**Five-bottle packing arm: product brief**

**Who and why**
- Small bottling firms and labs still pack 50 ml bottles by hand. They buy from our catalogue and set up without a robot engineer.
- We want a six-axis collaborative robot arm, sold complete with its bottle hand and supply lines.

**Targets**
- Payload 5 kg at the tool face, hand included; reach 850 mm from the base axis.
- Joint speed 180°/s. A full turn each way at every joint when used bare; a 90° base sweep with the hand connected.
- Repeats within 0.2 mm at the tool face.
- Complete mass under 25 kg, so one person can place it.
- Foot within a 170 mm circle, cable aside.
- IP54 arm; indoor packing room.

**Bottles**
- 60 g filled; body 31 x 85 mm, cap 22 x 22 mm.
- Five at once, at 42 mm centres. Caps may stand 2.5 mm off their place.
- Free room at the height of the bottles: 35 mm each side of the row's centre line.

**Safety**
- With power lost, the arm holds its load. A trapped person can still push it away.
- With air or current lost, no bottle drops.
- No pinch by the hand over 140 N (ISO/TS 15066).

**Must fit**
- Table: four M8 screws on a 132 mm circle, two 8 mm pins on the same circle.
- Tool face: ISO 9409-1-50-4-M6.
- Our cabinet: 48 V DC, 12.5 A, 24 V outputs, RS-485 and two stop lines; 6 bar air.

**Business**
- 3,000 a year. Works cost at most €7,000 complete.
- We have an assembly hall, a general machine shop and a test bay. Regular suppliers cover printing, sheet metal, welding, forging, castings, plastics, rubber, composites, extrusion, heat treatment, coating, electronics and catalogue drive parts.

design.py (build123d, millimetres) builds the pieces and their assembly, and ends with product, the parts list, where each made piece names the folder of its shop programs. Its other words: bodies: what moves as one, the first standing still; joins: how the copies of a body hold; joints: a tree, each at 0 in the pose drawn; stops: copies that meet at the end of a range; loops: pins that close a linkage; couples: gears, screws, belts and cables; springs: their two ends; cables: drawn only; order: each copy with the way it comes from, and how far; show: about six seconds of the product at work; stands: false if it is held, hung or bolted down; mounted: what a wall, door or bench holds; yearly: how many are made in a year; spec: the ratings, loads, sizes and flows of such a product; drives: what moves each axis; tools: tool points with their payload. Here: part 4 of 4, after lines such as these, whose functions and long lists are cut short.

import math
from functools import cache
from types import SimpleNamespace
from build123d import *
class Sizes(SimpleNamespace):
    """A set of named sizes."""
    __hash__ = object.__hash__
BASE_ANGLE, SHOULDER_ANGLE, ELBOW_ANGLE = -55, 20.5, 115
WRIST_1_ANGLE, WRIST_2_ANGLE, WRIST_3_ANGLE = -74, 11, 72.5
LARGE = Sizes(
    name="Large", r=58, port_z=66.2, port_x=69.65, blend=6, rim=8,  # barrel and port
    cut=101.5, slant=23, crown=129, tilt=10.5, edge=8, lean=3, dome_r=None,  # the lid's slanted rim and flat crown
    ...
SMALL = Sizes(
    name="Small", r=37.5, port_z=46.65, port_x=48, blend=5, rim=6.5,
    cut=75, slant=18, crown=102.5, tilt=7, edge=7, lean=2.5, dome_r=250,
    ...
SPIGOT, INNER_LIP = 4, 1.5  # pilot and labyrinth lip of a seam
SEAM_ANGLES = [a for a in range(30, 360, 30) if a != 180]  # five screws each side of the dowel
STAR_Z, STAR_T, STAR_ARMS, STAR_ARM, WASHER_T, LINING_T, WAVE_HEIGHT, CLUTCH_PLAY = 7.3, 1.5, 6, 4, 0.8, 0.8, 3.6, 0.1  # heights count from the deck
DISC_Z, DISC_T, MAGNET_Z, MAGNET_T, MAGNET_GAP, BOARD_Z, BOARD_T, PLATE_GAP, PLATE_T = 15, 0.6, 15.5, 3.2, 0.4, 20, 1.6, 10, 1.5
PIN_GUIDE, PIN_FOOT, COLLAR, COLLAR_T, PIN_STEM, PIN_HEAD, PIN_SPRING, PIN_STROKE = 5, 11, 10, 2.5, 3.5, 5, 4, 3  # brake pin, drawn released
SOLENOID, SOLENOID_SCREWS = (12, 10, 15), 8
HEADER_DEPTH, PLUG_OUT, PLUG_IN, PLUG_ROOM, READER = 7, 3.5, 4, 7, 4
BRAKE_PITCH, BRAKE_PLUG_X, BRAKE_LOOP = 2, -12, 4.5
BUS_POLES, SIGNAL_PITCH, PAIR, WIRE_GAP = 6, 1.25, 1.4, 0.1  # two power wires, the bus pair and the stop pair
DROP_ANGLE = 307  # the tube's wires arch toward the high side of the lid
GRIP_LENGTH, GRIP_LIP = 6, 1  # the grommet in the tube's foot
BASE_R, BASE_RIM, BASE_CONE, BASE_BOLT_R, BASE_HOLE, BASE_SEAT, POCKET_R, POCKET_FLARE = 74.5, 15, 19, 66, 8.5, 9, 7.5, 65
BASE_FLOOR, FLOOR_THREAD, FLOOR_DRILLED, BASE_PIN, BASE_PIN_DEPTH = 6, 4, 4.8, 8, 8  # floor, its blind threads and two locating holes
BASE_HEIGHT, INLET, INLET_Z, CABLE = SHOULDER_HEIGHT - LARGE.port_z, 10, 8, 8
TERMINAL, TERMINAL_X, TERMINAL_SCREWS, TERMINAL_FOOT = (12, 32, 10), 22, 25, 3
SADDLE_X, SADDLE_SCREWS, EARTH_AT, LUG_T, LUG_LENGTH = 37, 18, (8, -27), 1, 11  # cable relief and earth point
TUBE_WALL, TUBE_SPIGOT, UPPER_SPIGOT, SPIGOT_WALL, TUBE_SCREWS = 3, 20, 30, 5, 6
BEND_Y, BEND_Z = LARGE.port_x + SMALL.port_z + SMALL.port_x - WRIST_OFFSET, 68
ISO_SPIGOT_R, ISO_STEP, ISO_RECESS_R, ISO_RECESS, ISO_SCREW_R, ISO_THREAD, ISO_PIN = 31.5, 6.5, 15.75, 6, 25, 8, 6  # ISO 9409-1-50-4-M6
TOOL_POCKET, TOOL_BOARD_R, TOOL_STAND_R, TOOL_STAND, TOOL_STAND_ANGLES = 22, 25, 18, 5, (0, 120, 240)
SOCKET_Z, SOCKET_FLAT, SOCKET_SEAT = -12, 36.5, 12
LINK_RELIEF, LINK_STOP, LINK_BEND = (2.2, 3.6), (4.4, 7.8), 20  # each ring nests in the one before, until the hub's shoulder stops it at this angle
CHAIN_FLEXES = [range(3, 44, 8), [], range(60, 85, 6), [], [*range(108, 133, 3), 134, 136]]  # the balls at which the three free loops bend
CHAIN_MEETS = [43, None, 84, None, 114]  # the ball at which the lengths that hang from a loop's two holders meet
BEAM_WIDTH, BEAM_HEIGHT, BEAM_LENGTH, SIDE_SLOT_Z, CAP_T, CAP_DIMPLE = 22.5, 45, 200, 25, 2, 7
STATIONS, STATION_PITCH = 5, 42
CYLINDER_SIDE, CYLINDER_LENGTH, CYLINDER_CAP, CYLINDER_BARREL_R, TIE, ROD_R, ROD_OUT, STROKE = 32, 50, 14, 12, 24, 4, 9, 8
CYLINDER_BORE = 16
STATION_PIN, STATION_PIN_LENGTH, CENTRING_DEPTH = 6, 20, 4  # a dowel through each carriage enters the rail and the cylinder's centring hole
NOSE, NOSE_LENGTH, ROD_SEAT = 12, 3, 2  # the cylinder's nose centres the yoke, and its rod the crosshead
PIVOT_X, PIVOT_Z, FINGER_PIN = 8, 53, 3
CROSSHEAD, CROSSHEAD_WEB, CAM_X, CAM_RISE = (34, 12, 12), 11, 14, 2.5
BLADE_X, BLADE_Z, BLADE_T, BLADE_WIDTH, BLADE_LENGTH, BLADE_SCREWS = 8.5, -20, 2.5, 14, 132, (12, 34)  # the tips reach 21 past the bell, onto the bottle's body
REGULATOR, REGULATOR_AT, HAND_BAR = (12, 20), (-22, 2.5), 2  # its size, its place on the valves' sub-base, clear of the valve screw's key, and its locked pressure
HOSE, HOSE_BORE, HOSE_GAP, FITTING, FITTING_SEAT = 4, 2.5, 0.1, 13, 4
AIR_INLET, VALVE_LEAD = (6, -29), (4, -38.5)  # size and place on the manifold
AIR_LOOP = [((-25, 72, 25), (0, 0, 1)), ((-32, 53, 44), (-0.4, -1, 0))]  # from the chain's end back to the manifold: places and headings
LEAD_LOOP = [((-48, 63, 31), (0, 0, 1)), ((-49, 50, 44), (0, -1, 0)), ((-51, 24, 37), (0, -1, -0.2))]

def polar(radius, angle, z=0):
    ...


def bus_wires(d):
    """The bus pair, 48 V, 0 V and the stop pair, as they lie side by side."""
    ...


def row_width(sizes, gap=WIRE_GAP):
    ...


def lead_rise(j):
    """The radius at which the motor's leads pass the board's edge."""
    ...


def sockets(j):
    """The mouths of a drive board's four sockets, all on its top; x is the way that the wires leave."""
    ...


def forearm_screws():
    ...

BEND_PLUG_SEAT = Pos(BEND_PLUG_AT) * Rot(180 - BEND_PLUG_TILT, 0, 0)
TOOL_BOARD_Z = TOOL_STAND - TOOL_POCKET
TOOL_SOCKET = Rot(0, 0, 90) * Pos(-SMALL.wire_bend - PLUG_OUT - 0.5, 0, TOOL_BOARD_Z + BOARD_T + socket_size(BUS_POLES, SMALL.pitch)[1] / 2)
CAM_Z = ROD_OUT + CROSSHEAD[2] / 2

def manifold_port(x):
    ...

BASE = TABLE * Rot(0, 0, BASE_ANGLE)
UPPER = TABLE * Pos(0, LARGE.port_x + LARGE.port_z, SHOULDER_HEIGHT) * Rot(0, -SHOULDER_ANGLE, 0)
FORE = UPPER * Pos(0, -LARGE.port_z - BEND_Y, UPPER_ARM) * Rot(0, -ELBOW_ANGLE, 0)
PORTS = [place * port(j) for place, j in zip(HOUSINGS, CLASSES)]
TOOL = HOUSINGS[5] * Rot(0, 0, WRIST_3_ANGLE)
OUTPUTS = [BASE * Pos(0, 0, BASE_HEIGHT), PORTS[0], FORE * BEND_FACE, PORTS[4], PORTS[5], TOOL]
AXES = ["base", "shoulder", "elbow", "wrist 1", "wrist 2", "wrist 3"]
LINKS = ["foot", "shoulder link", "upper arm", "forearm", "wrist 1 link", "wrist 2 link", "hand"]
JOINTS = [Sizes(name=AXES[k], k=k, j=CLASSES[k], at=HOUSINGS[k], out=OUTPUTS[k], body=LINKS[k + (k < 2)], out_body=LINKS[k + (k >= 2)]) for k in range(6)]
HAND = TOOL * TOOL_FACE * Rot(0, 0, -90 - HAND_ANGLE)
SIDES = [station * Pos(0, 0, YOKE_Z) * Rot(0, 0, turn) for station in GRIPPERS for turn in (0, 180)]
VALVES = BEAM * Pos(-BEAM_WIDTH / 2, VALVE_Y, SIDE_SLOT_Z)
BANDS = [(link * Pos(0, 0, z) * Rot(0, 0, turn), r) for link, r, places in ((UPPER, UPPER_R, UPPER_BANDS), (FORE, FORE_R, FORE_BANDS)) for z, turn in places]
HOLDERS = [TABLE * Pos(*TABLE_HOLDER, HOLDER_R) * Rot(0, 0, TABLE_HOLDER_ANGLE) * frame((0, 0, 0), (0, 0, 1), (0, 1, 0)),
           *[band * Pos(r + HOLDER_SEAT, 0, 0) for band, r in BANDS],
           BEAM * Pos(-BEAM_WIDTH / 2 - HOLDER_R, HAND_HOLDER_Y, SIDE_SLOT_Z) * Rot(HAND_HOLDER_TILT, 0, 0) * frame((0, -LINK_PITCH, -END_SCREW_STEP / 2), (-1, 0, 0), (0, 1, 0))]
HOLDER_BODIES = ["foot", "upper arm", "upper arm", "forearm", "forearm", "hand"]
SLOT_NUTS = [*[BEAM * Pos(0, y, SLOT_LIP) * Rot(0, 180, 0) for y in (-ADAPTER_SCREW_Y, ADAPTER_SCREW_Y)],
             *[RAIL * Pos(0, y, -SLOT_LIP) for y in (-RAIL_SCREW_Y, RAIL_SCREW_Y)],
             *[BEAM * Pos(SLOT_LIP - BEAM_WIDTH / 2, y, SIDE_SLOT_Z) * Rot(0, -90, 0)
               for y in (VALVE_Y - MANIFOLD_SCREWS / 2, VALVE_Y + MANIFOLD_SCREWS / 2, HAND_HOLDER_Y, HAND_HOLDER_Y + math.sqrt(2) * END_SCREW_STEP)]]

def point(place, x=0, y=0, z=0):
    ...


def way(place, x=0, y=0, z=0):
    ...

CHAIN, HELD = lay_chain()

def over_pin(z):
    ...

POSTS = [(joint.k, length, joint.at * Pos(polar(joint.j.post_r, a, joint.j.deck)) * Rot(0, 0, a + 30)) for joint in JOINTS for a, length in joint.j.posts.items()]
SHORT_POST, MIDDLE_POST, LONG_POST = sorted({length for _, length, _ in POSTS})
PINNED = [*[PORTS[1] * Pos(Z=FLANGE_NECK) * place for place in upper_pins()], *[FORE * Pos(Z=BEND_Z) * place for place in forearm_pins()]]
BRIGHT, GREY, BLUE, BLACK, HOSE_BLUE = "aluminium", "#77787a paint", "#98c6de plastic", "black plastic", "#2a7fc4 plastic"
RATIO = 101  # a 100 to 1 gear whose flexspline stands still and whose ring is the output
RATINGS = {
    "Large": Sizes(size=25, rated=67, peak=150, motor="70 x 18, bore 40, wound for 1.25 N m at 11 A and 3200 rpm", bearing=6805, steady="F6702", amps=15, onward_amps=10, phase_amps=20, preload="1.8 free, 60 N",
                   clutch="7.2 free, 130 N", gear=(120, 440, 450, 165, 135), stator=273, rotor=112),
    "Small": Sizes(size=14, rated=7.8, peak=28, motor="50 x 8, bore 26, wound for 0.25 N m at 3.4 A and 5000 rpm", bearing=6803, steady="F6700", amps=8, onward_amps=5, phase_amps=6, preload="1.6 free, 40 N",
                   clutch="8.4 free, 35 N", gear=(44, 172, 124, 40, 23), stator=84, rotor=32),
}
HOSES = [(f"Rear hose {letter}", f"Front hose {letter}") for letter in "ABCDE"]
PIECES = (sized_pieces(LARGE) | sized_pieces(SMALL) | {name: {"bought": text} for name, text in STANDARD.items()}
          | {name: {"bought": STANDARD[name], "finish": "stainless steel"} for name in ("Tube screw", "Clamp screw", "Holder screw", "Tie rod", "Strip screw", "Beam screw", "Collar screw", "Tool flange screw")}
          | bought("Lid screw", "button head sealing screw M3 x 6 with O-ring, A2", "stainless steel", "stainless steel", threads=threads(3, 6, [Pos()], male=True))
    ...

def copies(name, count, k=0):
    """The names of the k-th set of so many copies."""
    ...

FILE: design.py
def names(joint):
    """The copies in one joint: a name, or a list of names."""
    j, k = joint.j, joint.k
    several = {"bearing inner": 2, "bearing outer": 2, "friction washer": 3, "clutch lining": 2, "bus socket": 2, "bus plug": 2, "brim screw": j.brim_screws, "ring screw": j.ring_screws,
               "seam screw": len(SEAM_ANGLES), "solenoid screw": 2, "board standoff": 3, "plate standoff": 3, "plate screw": 3, "hood screw": 2, "block screw": 2}
    kinds = [(name[len(j.name) + 1:], name, k % 3) for name in PIECES if name.startswith(j.name)]
    kinds += [(name.lower(), name, k) for name in ("Brake pin", "Brake spring", "Solenoid", "Plunger", "Solenoid screw", "Brake socket", "Brake plug", "Motor encoder reader",
                                                   "Output encoder reader", "Board standoff", "Plate standoff", "Plate screw", "Seam dowel", "Hub screw", "Collar screw", "Disc screw", "Hood screw", "Guide screw")]
    kinds += [(name.lower(), name, k) for name in ("Heat block", "Gap pad", "Block screw", "Clutch shim") if j is LARGE]
    kinds += [(kind, f"Elbow {kind}", 0) for kind in ("drive board", "tube grommet") if joint.name == "elbow"]
    found = {key.lower().replace(" ", "_"): copies(name, several[key], n) if key in several else f"{name}-{n + 1}" for key, name, n in kinds}
    posts = [f"{word} lid post-{n + 1}" for word, size in (("Short", SHORT_POST), ("Middle", MIDDLE_POST), ("Long", LONG_POST))
             for n, owner in enumerate(p[0] for p in POSTS if p[1] == size) if owner == k]
    return Sizes(**found, posts=posts, lid_screw=[f"Lid screw-{n + 1}" for n, post in enumerate(POSTS) if post[0] == k])


def flat(*items):
    return [name for item in items for name in ([item] if isinstance(item, str) else item)]


def put(what, direction=None, travel=0):
    return {"put": flat(what), **({"from": direction, "travel": travel} if travel else {})}


def group(name, first, *steps):
    return {"group": name, "steps": [put(first), *steps]}


def twisted_on(what, seam, j, side):
    """Heads through the keyholes, then a twist to the dowel; side 1 if what comes carries the keyholes."""
    return {**put(what, way(seam, z=side), 25), "turn": {"at": seam.position, "axis": way(seam, z=1), "angle": -side * j.twist}}

def tube_screwed(end):
    seam = PORTS[end + 1]
    return [{"put": [screw], "path": [way(seam, z=15), way(seam, *polar(30, a, 60))]} for screw, a in zip(copies("Tube screw", len(SEAM_ANGLES), end), SEAM_ANGLES)]


def stretched_on(*rings):
    """Slide rings are sprung open; flat rings wait on the barrel and are rolled into the seam; chain links are snapped on"""
    return [{"put": [ring], "in_place": "opened"} for ring in rings]


bodies = {name: [] for name in LINKS}
joins, joints, couples, drives, loops, springs, stops, order = ([] for _ in range(8))
PARTS = [names(joint) for joint in JOINTS]
READINGS = [-90 - BASE_ANGLE, -90 - SHOULDER_ANGLE, ELBOW_ANGLE, -90 - WRIST_1_ANGLE, 90 + WRIST_2_ANGLE, 180 - WRIST_3_ANGLE]  # each axis as drawn, from the controller's zero

# Ranges are the bare arm's, a turn each way from zero. With the chain on, the controller's safety limits are set, from the pose as drawn, to:
# base -60 to 60, shoulder -45 to 30, elbow -60 to 30, wrist 1 -120 to 60, wrist 2 -120 to 50 and wrist 3 -120 to 120, through which its loop follows each axis alone
# The 5 kg payload is the flange's and includes the hand, 2.7 kg. With the full 5 kg at full reach the shoulder needs about 102 N m, with hand and five bottles about 85:
# over its gear's rated torque, under the 108 that it bears on average. With the hand within 30 degrees of plumb, wrist 1 needs about 7 N m and wrist 2 about 4.
# The brakes are drawn released. Each clutch runs dry; a shoulder and a snap ring give its soft spring its height. It slips at 164 or 27 N m at the joint.
# Each large one is measured and shimmed, with none to 1.3 mm, to slip at 144 to 180; a small one slips at 20 to 33 over the linings' whole scatter: with the gear's friction 257 or 47 at the most, under the 284 and 54 that the gears bear for a moment.
# The motor's encoder places the joint; the output's tells which of the motor's turns it is in.

for joint, c in zip(JOINTS, PARTS):
    j, name, data = joint.j, joint.name, RATINGS[joint.j.name]
    up, down, pin = way(joint.at, z=1), way(joint.at, z=-1), over_pin(0)[joint.k]
    rotor, clutch, brake = f"{name} rotor", f"{name} slip clutch", f"{name} brake"
    bodies[joint.body] += flat(c.housing, c.lid, c.gasket, c.bearing_shield, c.drive_board, c.cover_plate, c.flexspline, c.outer_race, c.stator, c.bearing_outer,
                               c.preload_washer, c.motor_seal, c.brim_o_ring, c.bus_socket, c.bus_plug, c.motor_socket, c.motor_plug, c.brim_screw, c.brake_spring,
                               c.solenoid, c.solenoid_screw, c.brake_socket, c.brake_plug, c.motor_encoder_reader, c.output_encoder_reader,
                               c.board_standoff, c.plate_standoff, c.plate_screw, c.posts, c.lid_screw, c.seam_dowel, c.collar_screw, c.snap_ring, c.brake_bush, c.tube_bearing_outer,
                               c.clutch_hood, c.hood_screw, c.wire_guide, c.guide_screw, c.wire_tie)
    bodies[joint.out_body] += flat(c.output_flange, c.wire_tube, c.slide_ring, c.flat_ring, c.inner_race, c.toothed_ring, c.output_seal, c.flange_o_ring, c.seam_o_ring, c.ring_screw, c.seam_screw,
                                   c.encoder_ring, c.hub_screw, c.tube_bearing_inner, c.tube_grommet)
    bodies[rotor] = flat(c.motor_shaft, c.rotor, c.wave_generator, c.bearing_inner, c.friction_washer, c.clutch_lining, c.clutch_spring, c.circlip, c.clutch_circlip, c.encoder_disc, c.disc_screw)
    bodies[clutch], bodies[brake] = [c.star_wheel], [c.brake_pin, c.plunger]
    joins += [[c.stator, c.housing, "glue"], [c.rotor, c.motor_shaft, "glue"], [c.tube_bearing_outer, c.cover_plate, "glue"],
              *[[lining, washer, "glue"] for lining, washer in zip(c.clutch_lining, c.friction_washer[1:])],
              [c.bearing_shield, c.housing, "press"], [c.tube_grommet, c.wire_tube, "press"], [c.wire_tie, c.wire_guide, "tie"],
              *[[ring, c.motor_shaft, "press"] for ring in flat(c.bearing_inner, c.wave_generator)],
              [c.wire_tube, c.output_flange, "glue"], [c.brake_bush, c.housing, "press"], [c.seam_dowel, c.housing, "press"],
              [c.motor_seal, c.bearing_shield, "press"], [c.output_seal, c.output_flange, "press"],  # seals are drawn at their nominal sizes, without their oversize
              [c.flat_ring, c.slide_ring, "press"],  # it holds by its stretch
              *[[part, c.drive_board, "solder"] for part in flat(c.bus_socket, c.motor_socket, c.brake_socket, c.motor_encoder_reader, c.output_encoder_reader)],
              # plugs hold by their contacts and a latch, which is not drawn
              *[[plug, socket, "press"] for plug, socket in zip(flat(c.bus_plug, c.motor_plug, c.brake_plug), flat(c.bus_socket, c.motor_socket, c.brake_socket))]]
    joints += [{"name": name, "type": "hinge", "on": LINKS[joint.k], "moves": LINKS[joint.k + 1], "at": point(joint.at, z=j.port_z), "axis": up if joint.k < 2 else down,
                "range": [end - READINGS[joint.k] for end in (-360, 360)]},
               {"name": rotor, "type": "hinge", "on": joint.body, "moves": rotor, "at": point(joint.at, z=j.stack_z), "axis": down},
               {"name": clutch, "type": "hinge", "on": rotor, "moves": clutch, "at": point(joint.at, z=j.deck + STAR_Z + STAR_T / 2), "axis": up, "holds_by": [c.clutch_lining[0], c.star_wheel]},
               {"name": brake, "type": "slide", "on": joint.body, "moves": brake, "at": pin.position, "axis": up, "range": [0, PIN_STROKE], "holds_by": [c.solenoid, c.plunger]}]
    couples.append({"follows": rotor, "drive": name, "ratio": RATIO, "between": [c.wave_generator, c.toothed_ring], "unit": True})
    drives.append({"joint": name, "by": [c.stator, c.rotor], "rated": data.rated, "peak": data.peak, "speed": 180, "brake": True})
    springs.append({"copy": c.brake_spring, "from": [joint.body, pin.position], "to": [brake, point(pin, z=PIN_SPRING)]})
    stops += [{"joint": brake, "at": end, "between": [c.plunger, c.solenoid]} for end in (0, PIN_STROKE)]
    cooling, shim = [], []
    if j is LARGE:
        bodies[joint.body] += flat(c.heat_block, c.block_screw, c.gap_pad)
        bodies[rotor].append(c.clutch_shim)
        shim = [put(c.clutch_shim, up, 50)]
        joins.append([c.gap_pad, c.heat_block, "glue"])
        cooling = [put(c.heat_block, up, 60), put(c.block_screw, up, 40), put(c.gap_pad, up, 30)]
    order += [
        group(f"{name} shield", c.bearing_shield, put([c.bearing_inner[0], c.bearing_outer[0]], up, 20), put(c.snap_ring, up, 10)),
        # both bearings are pressed on by their inner rings, the front one through the seal's empty seat
        group(rotor, c.motor_shaft, put(c.rotor, up, 60), put([c.bearing_inner[1], c.bearing_outer[1]], up, 30), put(f"@{name} shield", down, 50), put(c.circlip, down, 40), put(c.motor_seal, down, 40)),
        group(f"{name} lower lining", c.friction_washer[1], put(c.clutch_lining[0], up, 5)),
        group(f"{name} upper lining", c.friction_washer[2], put(c.clutch_lining[1], down, 5)),
        group(f"{name} gear", [c.flexspline, c.outer_race, c.inner_race, c.toothed_ring, c.wave_generator], put(c.brim_o_ring, up, 5), put(c.flange_o_ring, down, 5)),
        group(f"{name} output", c.output_flange, put(c.output_seal, up, 10), put(c.wire_tube, up, 20), put(c.seam_o_ring, down, 10)),
        group(f"{name} board", c.drive_board, put(flat(c.bus_socket, c.motor_socket, c.brake_socket), up, 10), put([c.motor_encoder_reader, c.output_encoder_reader], down, 10)),
        group(f"{name} plate", c.cover_plate, put([c.solenoid, c.plunger], down, 10), put(c.solenoid_screw, up, 10), put([c.tube_bearing_inner, c.tube_bearing_outer], up, 10),
              put(c.wire_guide, up, 10), put(c.guide_screw, up, 10)),
        # the rotor slides in on a mandrel through its bore, which keeps its magnets off the stator, and its shield is pressed home by the rim
        # the seats leave the cam 0.01 off the gear's axis; the brim screws are tightened crosswise while the motor turns slowly, so that the gear centres itself on the cam
        group(f"{name} joint", c.housing, put(c.brake_bush, up, 60), put(c.stator, down, 80), put(c.preload_washer, down, 80), put(f"@{rotor}", down, 110), put(f"@{name} gear", down, 50),
              put(c.brim_screw, down, 50), put(f"@{name} output", down, 125), put(c.ring_screw, down, 30),
              put(c.brake_spring, up, 60), put(c.brake_pin, up, 60), put(c.friction_washer[0], up, 50), *shim, put(c.clutch_spring, up, 50),
              put(f"@{name} lower lining", up, 50), put(c.star_wheel, up, 50), put(f"@{name} upper lining", up, 50), put(c.clutch_circlip, up, 50),
              put(c.board_standoff, up, 60), put(c.clutch_hood, up, 60), put(c.hood_screw, up, 60), put(c.encoder_disc, up, 50), put(c.disc_screw, way(joint.at, x=-1), 15),
              put(c.encoder_ring, up, 40), put(c.hub_screw, way(joint.at, x=-1), 15), *cooling,
              put(f"@{name} board", up, 50), put(c.motor_plug, way(joint.at * sockets(j)["motor"], x=1), 15),
              put(c.plate_standoff, up, 40), put(f"@{name} plate", up, 40), put(c.plate_screw, up, 30), put(c.brake_plug, way(joint.at, y=-1), 15), put(c.posts, up, 60),
              put(c.seam_dowel, way(joint.at, x=1), 10), put(c.collar_screw, up, 15),
              put(c.tube_grommet, down, 12))]  # the wires are threaded through the tube first

base, shoulder, elbow, wrist_1, wrist_2, wrist_3 = PARTS
Z, ALONG, BEND_OUT, TOOL_BACK = Vector(0, 0, 1), way(FORE, z=1), way(OUTPUTS[2], z=1), way(TOOL, z=1)
END_SCREWS, FORE_SCREWS = copies("Small seam screw", len(SEAM_ANGLES), 3), copies("Forearm screw", 2 * TUBE_SCREWS)
bodies["upper arm"] += flat("Upper tube-1", copies("Tube flange", 2), "Large seam O ring-4", "Large seam O ring-5", copies("Tube screw", 2 * len(SEAM_ANGLES)), copies("Tube pin", 4))
bodies["forearm"] += flat("Elbow bend-1", "Hole plug-1", "Forearm tube-1", "End ring-1", "Seam dowel-8", "Small slide ring-4", "Small flat ring-4", "Small seam O ring-4", END_SCREWS, FORE_SCREWS, copies("Tube pin", 2, 2))
bodies["hand"] += flat("Tool flange-1", "Tool flange screw-1", "Tool board-1", "Tool connector-1", "Seam dowel-9", "Small bus socket-7", "Small bus plug-7", copies("Tool standoff", 3), copies("Tool board screw", 3))
joins += [["Seam dowel-7", "Base plate-1", "press"], ["Seam dowel-8", "Elbow bend-1", "press"], ["Seam dowel-9", "Tool flange-1", "press"], ["Grommet-1", "Base plate-1", "press"],
          ["Tube flange-1", "Upper tube-1", "glue"], ["Tube flange-2", "Upper tube-1", "glue"], ["Forearm tube-1", "Elbow bend-1", "glue"], ["Forearm tube-1", "End ring-1", "glue"],
          *[[pin, spigot, "press"] for k, spigot in enumerate(("Tube flange-1", "Tube flange-2", "End ring-1")) for pin in copies("Tube pin", 2, k)],
          ["Hole plug-1", "Elbow bend-1", "press"], ["Small flat ring-4", "Small slide ring-4", "press"],
          ["Small bus socket-7", "Tool board-1", "solder"], ["Small bus plug-7", "Small bus socket-7", "press"]]
order += [
    group("upper tube", "Upper tube-1", put("Tube flange-1", way(UPPER, z=-1), 15), put("Tube flange-2", way(UPPER, z=1), 15), put(copies("Tube pin", 4), way(PINNED[0], z=1), 12),
          put("Large seam O ring-4", way(UPPER, z=-1), 10), put("Large seam O ring-5", way(UPPER, z=1), 10)),
    group("forearm", "Elbow bend-1", put(flat("Seam dowel-8", elbow.seam_screw), BEND_OUT, 15), put("Forearm tube-1", ALONG, 30), put("End ring-1", ALONG, 30),
          put(copies("Tube pin", 2, 2), way(PINNED[-1], z=1), 12),
          *[put(screw, way(FORE * place, z=1), 12) for screw, place in zip(FORE_SCREWS, forearm_screws())], put("Small seam O ring-4", ALONG, 10)),
    group("tool flange", "Tool flange-1", put(["Tool connector-1", "Tool flange screw-1"], way(TOOL, x=-1), 15), put(copies("Tool standoff", 3), TOOL_BACK, 30), put("Tool board-1", TOOL_BACK, 25),
          put("Small bus socket-7", TOOL_BACK, 20), put(copies("Tool board screw", 3), TOOL_BACK, 25),
          {"put": ["Small bus plug-7"], "path": [way(TOOL * TOOL_SOCKET, x=PLUG_IN + 0.5), TOOL_BACK * 20]}, put(flat("Seam dowel-9", wrist_3.seam_screw), TOOL_BACK, 15)),
    put("Base plate-1"), put("Grommet-1", way(BASE, x=1), 15), put(["Terminal block-1", "Cable saddle-1", "Earth lug-1"], Z, 30), put(flat(copies("Terminal screw", 4), "Earth screw-1"), Z, 30),
    put(copies("Foot bolt", 4), Z, 40), put(flat("Seam dowel-7", base.seam_screw), Z, 15), twisted_on("@base joint", OUTPUTS[0], LARGE, 1),
    put(shoulder.seam_screw, way(PORTS[0], z=1), 15), twisted_on("@shoulder joint", PORTS[0], LARGE, 1),
    put("@upper tube", way(UPPER, z=1), 15), *tube_screwed(0),
    put("@elbow joint", way(UPPER, z=1), 15), *tube_screwed(1),
    twisted_on("@forearm", OUTPUTS[2], LARGE, -1)]
for joint, screws in zip(JOINTS[3:], (END_SCREWS, wrist_1.seam_screw, wrist_2.seam_screw)):
    order += [group(f"{joint.name} with screws", f"@{joint.name} joint", put(screws, way(joint.at, x=1), 15)), twisted_on(f"@{joint.name} with screws", PORTS[joint.k], SMALL, -1)]
order += [twisted_on("@tool flange", TOOL, SMALL, -1), put("Hole plug-1", way(FORE * BEND_PLUG_SEAT, z=1), 10), *stretched_on("Small slide ring-4", "Small flat ring-4")]
for joint, c in zip(JOINTS, PARTS):
    up = way(joint.at, z=1)
    order += [*stretched_on(c.slide_ring, c.flat_ring), {"put": c.bus_plug[:1], "path": [way(joint.at, x=PLUG_IN + 0.5), up * 35]}, put(c.bus_plug[1], up, 20),
              {"put": [c.wire_tie], "in_place": "tied"}, put(c.gasket, up, 60), put(c.lid, up, 60), put(c.lid_screw, up, 20)]

# ---------------------------------------------------------------- hand
TIPWARD, ROW, LEFT = way(HAND, z=1), way(HAND, y=1), way(HAND, x=-1)
PULL, PUSH = (round(HAND_BAR / 10 * math.pi * (CYLINDER_BORE ** 2 / 4 - rod ** 2)) for rod in (ROD_R, 0))
# The hand packs slim 50 ml GL 18 bottles: body 31, cap 22, 60 g filled. The bell centres the cap and stops on the shoulder, and the sleeves grip the body below it
# Drawn shut, 30 between the sleeves, each 0.5 into the bottle; the stroke opens their tips to 50. On bodies of 31 to 38 each finger presses with about 9 N.
# The bottle ends the shutting stroke: the piston takes up the play, bends the strips and stalls within its reserve. Slots and pivots are greased.
# Dowels and pilots place every station from the tool flange on. The crosshead runs within 0.1 of the yoke's axis, and the tips shut within 0.4 of it.
VALVE_PARTS = flat("Valve terminal-1", copies("Valve", STATIONS), copies("Valve plug", STATIONS), copies("Silencer", 2 * STATIONS))
HOSE_COPIES = [f"{name}-1" for name in flat(*HOSES)]
bodies["hand"] += flat("Adapter-1", "Tool dowel-1", "Beam-1", "Rail-1", VALVE_PARTS, "Check valve-1", "Regulator-1", HOSE_COPIES, "Hose tie-1", copies("Adapter screw", 4), copies("Beam dowel", 4),
                       copies("Slot nut", len(SLOT_NUTS)), *[copies(name, 2) for name in ("Beam cap", "Beam screw", "Rail screw", "Valve screw")], copies("Bottle", STATIONS))
for hose, end in zip(HOSE_COPIES, copies("Air fitting", 2 * STATIONS)):
    joins += [[hose, "Valve terminal-1", "press"], [hose, end, "press"], ["Hose tie-1", hose, "tie"]]
joins += [[cap, "Beam-1", "press"] for cap in copies("Beam cap", 2)]  # their crush ribs are not drawn
joins += [[dowel, "Beam-1", "press"] for dowel in copies("Beam dowel", 4)]
fitting = []
for k in range(STATIONS):
    n, grip = k + 1, f"grip {k + 1}"
    fingers, pivots, cams, strips, sleeves = (copies(name, 2, k) for name in ("Finger", "Pivot pin", "Cam pin", "Finger strip", "Finger sleeve"))
    bodies["hand"] += flat(*[f"{name}-{n}" for name in ("Rail nut", "Carriage", "Station dowel", "Cylinder", "Yoke", "Bell stud", "Centring bell")], pivots, copies("Air fitting", 2, k), copies("Tie rod", 4, k))
    bodies[grip] = flat(f"Piston-{n}", f"Crosshead-{n}", f"Crosshead screw-{n}", cams)
    joints.append({"name": grip, "type": "slide", "on": "hand", "moves": grip, "at": SIDES[2 * k].position, "axis": TIPWARD, "range": [0, STROKE]})
    drives.append({"joint": grip, "by": [f"Cylinder-{n}", f"Piston-{n}"], "rated": PULL, "peak": PUSH, "speed": 100})
    stops += [{"joint": grip, "at": 0, "between": [sleeves[0], f"Bottle-{n}"]}, {"joint": grip, "at": STROKE, "between": [f"Piston-{n}", f"Cylinder-{n}"]}]
    steps = [put(copies("Air fitting", 2, k), LEFT, 10), put(f"Yoke-{n}", TIPWARD, 15), {"put": [f"Crosshead-{n}"], "path": [TIPWARD * (ROD_SEAT + 1), LEFT * 40]},
             {"put": [f"Crosshead screw-{n}"], "path": [TIPWARD * 20, LEFT * 25]}, put(f"Bell stud-{n}", TIPWARD, 15)]
    for s in (0, 1):
        side, finger, screws = SIDES[2 * k + s], f"finger {2 * k + s + 1}", copies("Strip screw", 2, 2 * k + s)
        bodies[finger] = flat(fingers[s], strips[s], sleeves[s], screws)
        joins += [[pivots[s], f"Yoke-{n}", "press"], [cams[s], f"Crosshead-{n}", "press"], [sleeves[s], strips[s], "press"]]
        joints.append({"name": finger, "type": "hinge", "on": "hand", "moves": finger, "at": point(side, PIVOT_X, 0, PIVOT_Z), "axis": way(side, y=1)})
        loops.append({"between": [finger, grip], "type": "slot", "at": point(side, CAM_X, 0, CAM_Z), "axis": way(side, y=1), "along": way(side, CAM_RISE, 0, STROKE).normalized()})
        steps += [put(fingers[s], way(side, x=1), 20), put([pivots[s], cams[s]], ROW, 25), put(strips[s], way(side, x=1), 10), put(screws, way(side, x=1), 12), put(sleeves[s], TIPWARD, 55)]
    joins.append([f"Station dowel-{n}", f"Carriage-{n}", "press"])
    order += [group(f"gripper {n}", [f"Cylinder-{n}", f"Piston-{n}"], *steps), group(f"carriage {n}", f"Carriage-{n}", put(f"Station dowel-{n}", -TIPWARD, 15))]
    fitting += [put(f"@carriage {n}", TIPWARD, 20), {"put": [f"@gripper {n}"], "path": [TIPWARD * CENTRING_DEPTH, LEFT * 60]},
                put(copies("Tie rod", 4, k), TIPWARD, 70), put(f"Centring bell-{n}", TIPWARD, BLADE_LENGTH + 5)]
order += [
    group("hand", "Beam-1", put(copies("Beam dowel", 2), -TIPWARD, 10), put(copies("Beam dowel", 2, 1), TIPWARD, 10),
          put([f"Slot nut-{n}" for n in (1, 3, 5)], -ROW, 80), put([f"Slot nut-{n}" for n in (2, 4, 6)], ROW, 100), put("Slot nut-7", ROW, 50), put("Slot nut-8", ROW, 30),
          put("Beam cap-1", ROW, 10), put("Beam cap-2", -ROW, 10),
          put("Rail-1", TIPWARD, 10), *[put(nut, ROW, BEAM_LENGTH + 10) for nut in copies("Rail nut", STATIONS)], put(copies("Rail screw", 2), TIPWARD, 20),
          *fitting, put(VALVE_PARTS, LEFT, 20), put(copies("Valve screw", 2), LEFT, 20), put("Check valve-1", ROW, 15), put("Regulator-1", -ROW, 15)),
    put("Tool dowel-1", TIPWARD, 15), put("Adapter-1", TIPWARD, 15), put(copies("Adapter screw", 4), TIPWARD, 20), put("@hand", TIPWARD, 20), put(copies("Beam screw", 2), -TIPWARD, 15),
    *[{"put": [hose], "in_place": "threaded"} for hose in HOSE_COPIES], {"put": ["Hose tie-1"], "in_place": "tied"}, put(copies("Bottle", STATIONS), TIPWARD, 50)]

# ---------------------------------------------------------------- dress pack
BRACKETS = ["End holder-1", *copies("Upper holder", 2), *copies("Forearm holder", 2), "End holder-2"]
bodies["hand"] += flat("End holder-2", copies("End holder screw", 2))
order += [put("End holder-1", Z, 20), put(copies("Table screw", 2), Z, 50)]
fixing = {HELD[-1]: [{"put": ["End holder-2"], "path": [way(HOLDERS[-1], z=11), ROW * 40]}, put(copies("End holder screw", 2), LEFT, 15)]}
for k, (band, _) in enumerate(BANDS):
    halves, liners = (copies(f"{'Upper' if k < 2 else 'Forearm'} {kind}", 2, k % 2) for kind in ("band", "liner"))
    inserts, spacer = copies("Holder insert", 4, k), f"Clamp spacer-{k + 1}"
    screws, nuts = [f"Holder screw-{k + 1}", f"Clamp screw-{k + 1}"], [f"Band nut-{k + 1}", f"Band nut-{k + 1 + len(BANDS)}"]
    bodies[HOLDER_BODIES[k + 1]] += flat(BRACKETS[k + 1], halves, liners, spacer, screws, nuts, inserts)
    joins += [[insert, BRACKETS[k + 1], "press"] for insert in inserts]
    for half, liner, side in zip(halves, liners, (1, -1)):
        joins += [[liner, half, "glue"], [liner, "Upper tube-1" if k < 2 else "Forearm tube-1", "press"]]
        order.append(group(f"lined {half}", half, put(liner, way(band, y=-side), 50)))
    middle = way(band, z=40 if k % 2 == 0 else -40)  # toward the middle of the tube
    fixing[HELD[k + 1]] = [group(f"holder {k + 1}", BRACKETS[k + 1], put(inserts[:2], way(band, y=-1), 10), put(inserts[2:], way(band, y=1), 10)),
                           {"put": [f"@holder {k + 1}"], "path": [way(band, z=14), way(band, x=12), way(band, z=11.5), way(band, x=60)]},
                           {"put": [f"@lined {halves[0]}"], "path": [way(band, y=4), middle, way(band, y=40)]}, put(f"@lined {halves[1]}", way(band, y=-1), 15),
                           put(spacer, way(band, x=-1), 12), put(screws, way(band, y=-1), 30), *[{"put": [nut], "path": [way(band, y=12), middle]} for nut in nuts]]

CHAIN_BODIES = ["foot"]
for k, (first, last) in enumerate(zip(HELD, HELD[1:])):
    flexing, far_side = CHAIN_FLEXES[k], []
    for n in range(first + 1, last + 1):
        before, ball = CHAIN_BODIES[-1], {"type": "ball", "at": CHAIN[n].position, "axis": way(CHAIN[n], z=1)}
        if n not in flexing:
            CHAIN_BODIES.append(before)
            joins.append([f"Chain link-{n + 1}", f"Chain link-{n}", "snap"])  # these balls swivel too
            continue
        after = HOLDER_BODIES[k + 1] if n == flexing[-1] else f"chain {n + 1}"
        CHAIN_BODIES.append(after)
        if n < CHAIN_MEETS[k]:
            joints.append({"name": after, "on": before, "moves": after, "range": [-LINK_BEND, LINK_BEND], **ball})
        elif n == CHAIN_MEETS[k]:
            loops.append({"between": [before, after], **ball})
        else:
            far_side.append({"name": before, "on": after, "moves": before, "range": [-LINK_BEND, LINK_BEND], **ball})
    joints += far_side[::-1]
for n, body in enumerate(CHAIN_BODIES):
    bodies.setdefault(body, []).append(f"Chain link-{n + 1}")
    order += [put(f"Chain link-{n + 1}", way(CHAIN[n], z=1), 12)] if body == CHAIN_BODIES[max(n - 1, 0)] else stretched_on(f"Chain link-{n + 1}")
    order += fixing.get(n, [])
joins += [[f"Chain link-{n + 1}", bracket, "snap"] for n, bracket in zip(HELD, BRACKETS)]


# ================================================================ the product: wires and hoses
def stop_at(body, place, position, heading):
    """A point of a harness: its body, place, heading, and the way across its row of wires."""
    return body, point(place, *position), way(place, *heading), way(place, y=1)


def backward(run):
    return [(body, position, -heading, across) for body, position, heading, across in run[::-1]]


def up_the_tube(joint):
    """From the grommet through the wire tube, and in an arch over the guide's tongue into the upright plug."""
    j = joint.j
    top, bend = sockets(j)["tube"].position.Z + PLUG_OUT, j.arch
    mouth, foot = [stop_at(joint.out_body, joint.out, (0, 0, z - SPIGOT), (0, 0, 1)) for z in (0, GRIP_LENGTH)]
    head, *arch = [stop_at(joint.body, joint.at * Rot(0, 0, DROP_ANGLE), (r, 0, z), heading) for r, z, heading in (
        (0, top, (0, 0, 1)), (bend, top + bend, (1, 0, 0)), (j.drop_r - bend, top + bend, (1, 0, 0)), (j.drop_r, top, (0, 0, -1)))]
    half_twist = (head[3] + foot[3] * math.copysign(1, foot[3].dot(head[3]))).normalized()
    return [mouth, foot, (joint.out_body, (foot[1] + head[1]) / 2, foot[2], half_twist), head, *arch]


def motor_leads(joint):
    """Through the deck, outward clear of the star wheel, and round the board's edge into the plug."""
    j = joint.j
    top, rise = sockets(j)["motor"].position.Z, lead_rise(j)
    return [stop_at(joint.body, joint.at * Rot(0, 0, j.lead_angle), (r, 0, z), heading) for r, z, heading in (
        (j.lead_r, j.stack_z + j.stack + j.winding, (0, 0, 1)), (j.lead_r, j.deck - 1, (0, 0, 1)), (rise, top - j.lead_bend, (0, 0, 1)), (rise - j.lead_bend, top, (-1, 0, 0)))]


def brake_leads(joint):
    """A loop from the plug back to the solenoid's outer face, long enough to pull the plug."""
    mouth = sockets(joint.j)["brake"]
    plug, face = joint.at * mouth, mouth.position.Y + joint.j.pin_r + SOLENOID[1] / 2
    loop = [plug * Pos(PLUG_OUT + 2, BRAKE_LOOP) * Rot(0, 0, turn) * Pos(Y=-BRAKE_LOOP) for turn in (0, 60, 120, 180)]
    return [stop_at(joint.body, place, (0, 0, 0), (1, 0, 0)) for place in (plug * Pos(X=PLUG_OUT), *loop, plug * Pos(face, 2 * BRAKE_LOOP) * Rot(0, 0, 180))]


def in_by_the_port(joint):
    j = joint.j
    top = sockets(j)["port"].position.Z
    return [stop_at(joint.body, joint.at, (x, 0, z), heading) for x, z, heading in (
        (j.rise_x + j.wire_bend + 1, j.port_z, (-1, 0, 0)), (j.rise_x, j.port_z + j.wire_bend + 1, (0, 0, 1)),
        (j.rise_x, top - j.wire_bend, (0, 0, 1)), (j.rise_x - j.wire_bend - 0.5, top, (-1, 0, 0)))]


def harness(run, sizes, colours, gap=0.25):
    """Wires side by side along a run."""
    rows = [run[0][3]]
    for *_, across in run[1:]:
        rows.append(across * math.copysign(1, across.dot(rows[-1])))
    offsets = [row_width(sizes[:n + 1], gap) - (d + row_width(sizes, gap)) / 2 for n, d in enumerate(sizes)]
    return [{"d": d, "finish": f"{colour} plastic", "through": [[body, position + row * offset, heading] for (body, position, heading, _), row in zip(run, rows)]}
            for d, colour, offset in zip(sizes, colours, offsets)]


def bus(run, d):
    return harness(run, bus_wires(d), ("white", "red", "black", "yellow"), WIRE_GAP)


def line(d, finish, *points):
    return {"d": d, "finish": finish, "through": [list(stop_at(*p)[:3]) for p in points]}


def through_chain(d, port_x, finish, side, loop, short=0):
    """A line from the table through one chamber of the chain, and in a loop back under the end bracket to the valve terminal."""
    inside = [(CHAIN_BODIES[n], CHAIN[n], (0, side, 0), way(CHAIN[n].inverse() * CHAIN[max(n - 1, 0)], z=1) + (0, 0, 1)) for n in [*range(0, len(CHAIN) - 1, 2), len(CHAIN) - 1]]
    return line(d, finish, ("foot", CHAIN[0], (0, side, -30), (0, 0, 1)), *inside, *[("hand", HAND, *stop) for stop in loop],
                ("hand", VALVES * manifold_port(port_x), (0, 0, short), (0, 0, -1)))


# Rails: 48 V, 12.5 A from the cabinet's fused supply, by the base cable to the terminal block, then by the red and black wires from board to board (1.5 mm2 to the elbow, 0.75 mm2 beyond).
# A 7 A slow fuse at the elbow board's outlet guards all the thinner wires and their plugs. Braking energy goes to the cabinet's 52 V chopper and resistor, on the arm's side of the contactor; a TVS on each board takes spikes.
# Stop lines A and B: 48 V from ahead of the contactor, each through a 1 A fuse and its own contact of the stop relay, by the yellow pair from board to board. No motor can feed them.
# From line A alone each drive board makes 12 V, 0.5 A (gate driver) and from that 3.3 V, 0.3 A (processor, bus, encoders); the tool board makes 24 V, 0.6 A for the M8 connector from the 48 V rail.
# Motors (20 A and 6 A peak): the three-phase bridge of their joint's board, by three leads and the motor plug. At 11 A a large bridge runs about 26 K over the casting, through vias, gap pad and heat block.
# Brakes: line B and that board's low-side switch, by the brake plug. One after the other the 24 V coils get the full 48 V for 0.1 s, then pulses of half the time: at 100 C they push 1.2 N
# against 0.55 and hold 1.7 against 1.15. Each motor then turns past one arm of its star wheel, and its current proves the pin clear.
# The wires twist between the grommet in each tube's foot and the tie on its guide, with 3 mm of slack; a whole turn takes 2.
# Encoders: both readers are soldered under that board, which also has the shunts and thermistor. RS-485 bus: the white jacketed pair, addresses 0 to 5, ended on the tool board.
# Earth: the green wire, from the base cable to a lug and screw of its own. No mains enters the arm. Valves: 24 V, 0.2 A from the cabinet, by the black cable in the chain.
# The stop button is on the pendant: the cabinet opens both stop lines, the 48 V and the 24 V. The step-downs run only while line B is over 36 V, so either line alone takes
# the supply from all gate drivers and brake switches within 10 ms, whatever the bus or the firmware does, and the springs lift all brake pins.
# Air: 6 bar by the blue hose in the chain, and 2 bar behind the locked regulator on the valves' sub-base. The valves are bistable and the inlet has a check valve: without current or air the fingers stay as they are, and an override opens them.
# The ties at the chain's ends are left off
CABLES = [
    line(CABLE, "#cfcab4 rubber", ("foot", BASE, (TERMINAL_X + TERMINAL[0] / 2, 0, INLET_Z), (1, 0, 0)), ("foot", BASE, (BASE_R + 4, 0, INLET_Z), (1, 0, 0)),
         ("foot", BASE, (BASE_R + 85, -22, CABLE / 2 + 0.2), (1, -0.5, 0))),
    *bus([stop_at("foot", BASE, (x, 0, INLET_Z), (-1, 0, 0)) for x in (TERMINAL_X - TERMINAL[0] / 2, BASE_HEIGHT - SPIGOT - INLET_Z)] + up_the_tube(JOINTS[0]), LARGE.wire),
    *bus(backward(in_by_the_port(JOINTS[0])) + up_the_tube(JOINTS[1]), LARGE.wire),
    *bus(backward(in_by_the_port(JOINTS[1])) + in_by_the_port(JOINTS[2]), LARGE.wire),
    *bus(backward(up_the_tube(JOINTS[2])) + [stop_at("forearm", FORE * Rot(0, 0, 90), (0, 0, BEND_Y), (0, 0, 1))] + in_by_the_port(JOINTS[3]), SMALL.wire),
    *bus(backward(up_the_tube(JOINTS[3])) + in_by_the_port(JOINTS[4]), SMALL.wire),
    *bus(backward(up_the_tube(JOINTS[4])) + in_by_the_port(JOINTS[5]), SMALL.wire),
    *bus(backward(up_the_tube(JOINTS[5])) + [stop_at("hand", TOOL * TOOL_SOCKET, (PLUG_OUT, 0, 0), (-1, 0, 0))], SMALL.wire),
    line(LARGE.wire, "#8fb82a plastic", ("foot", BASE, (SADDLE_X - 6, -CABLE / 2, INLET_Z), (0, -1, 0)), ("foot", BASE, (SADDLE_X - 6, -TERMINAL[1] / 2, INLET_Z), (0, -1, 0)),
         ("foot", BASE * Pos(*EARTH_AT, BASE_FLOOR), (LUG_LENGTH, 0, 2), (-1, 0, 0))),
    through_chain(*AIR_INLET, HOSE_BLUE, -12, AIR_LOOP, FITTING), through_chain(*VALVE_LEAD, "black rubber", 12, LEAD_LOOP),
]
for row, colours in ((0, ("white", "brown", "green", "yellow")), (2, ("grey", "pink", "blue", "red"))):
    CABLES += harness([stop_at("hand", TOOL, (8 - SOCKET_FLAT, 0, SOCKET_Z + row), (1, 0, 0)), stop_at("hand", TOOL, (3 + row - TOOL_BOARD_R, 0, TOOL_BOARD_Z + BOARD_T), (0, 0, -1))], [1] * 4, colours)
for joint in JOINTS:
    CABLES += harness(motor_leads(joint), [joint.j.lead] * 3, ("red", "yellow", "blue")) + harness(brake_leads(joint), [1] * 2, ("red", "black"))


def pose(*angles):
    return dict(zip(AXES, angles))


def grips(stroke):
    return {f"grip {k + 1}": stroke for k in range(STATIONS)}


product = {
    "name": "Six-axis collaborative robot arm, 5 kg, with energy chain and gripper row",
    "yearly": 3000,
    "pieces": PIECES,
    "bodies": bodies,
    "joins": joins,
    "joints": joints,
    "couples": couples,
    "loops": loops,
    "stops": stops,
    "springs": springs,
    "drives": drives,
    "tools": [{"on": "Tool flange-1", "at": HAND.position, "payload_kg": 5}],
    "cables": CABLES,
    "order": order,
    "show": [{"move": pose(0, 8, -24, -14, -12, 8), "seconds": 1.1},  # lift out of the carton
             {"move": pose(30, 7, -20, -20, 12, 2), "seconds": 1.1},  # over to the conveyor
             {"move": pose(35, 8, -6, -42, -11, 0), "seconds": 0.9},  # down, until five bottles stand upright on it
             {"move": grips(STROKE), "seconds": 0.4},  # open
             {"move": grips(0), "seconds": 0.4},  # grip
             {"move": pose(10, 8, -24, -20, -18, -10), "seconds": 1.2},  # lift and swing back
             {"move": pose(0, 0, 0, 0, 0, 0), "seconds": 1.2}],  # into the carton
    "stands": False,
    "mounted": ["Base plate-1", *copies("Foot bolt", 4), "End holder-1", *copies("Table screw", 2)],
    "spec": {"work": [{"drive": "grip 1", "by": "fluid", "out": "finger 1", "travel": 5, "newtons": 930, "rated": PULL}],
             "grams": 18400 + 3500,
             "volts": 48, "watts": 200, "ip": 54,
             "mates": [["Base plate-1", f"PCD {2 * BASE_BOLT_R}"], ["Tool flange-1", f"PCD {2 * ISO_SCREW_R}"]]},
}
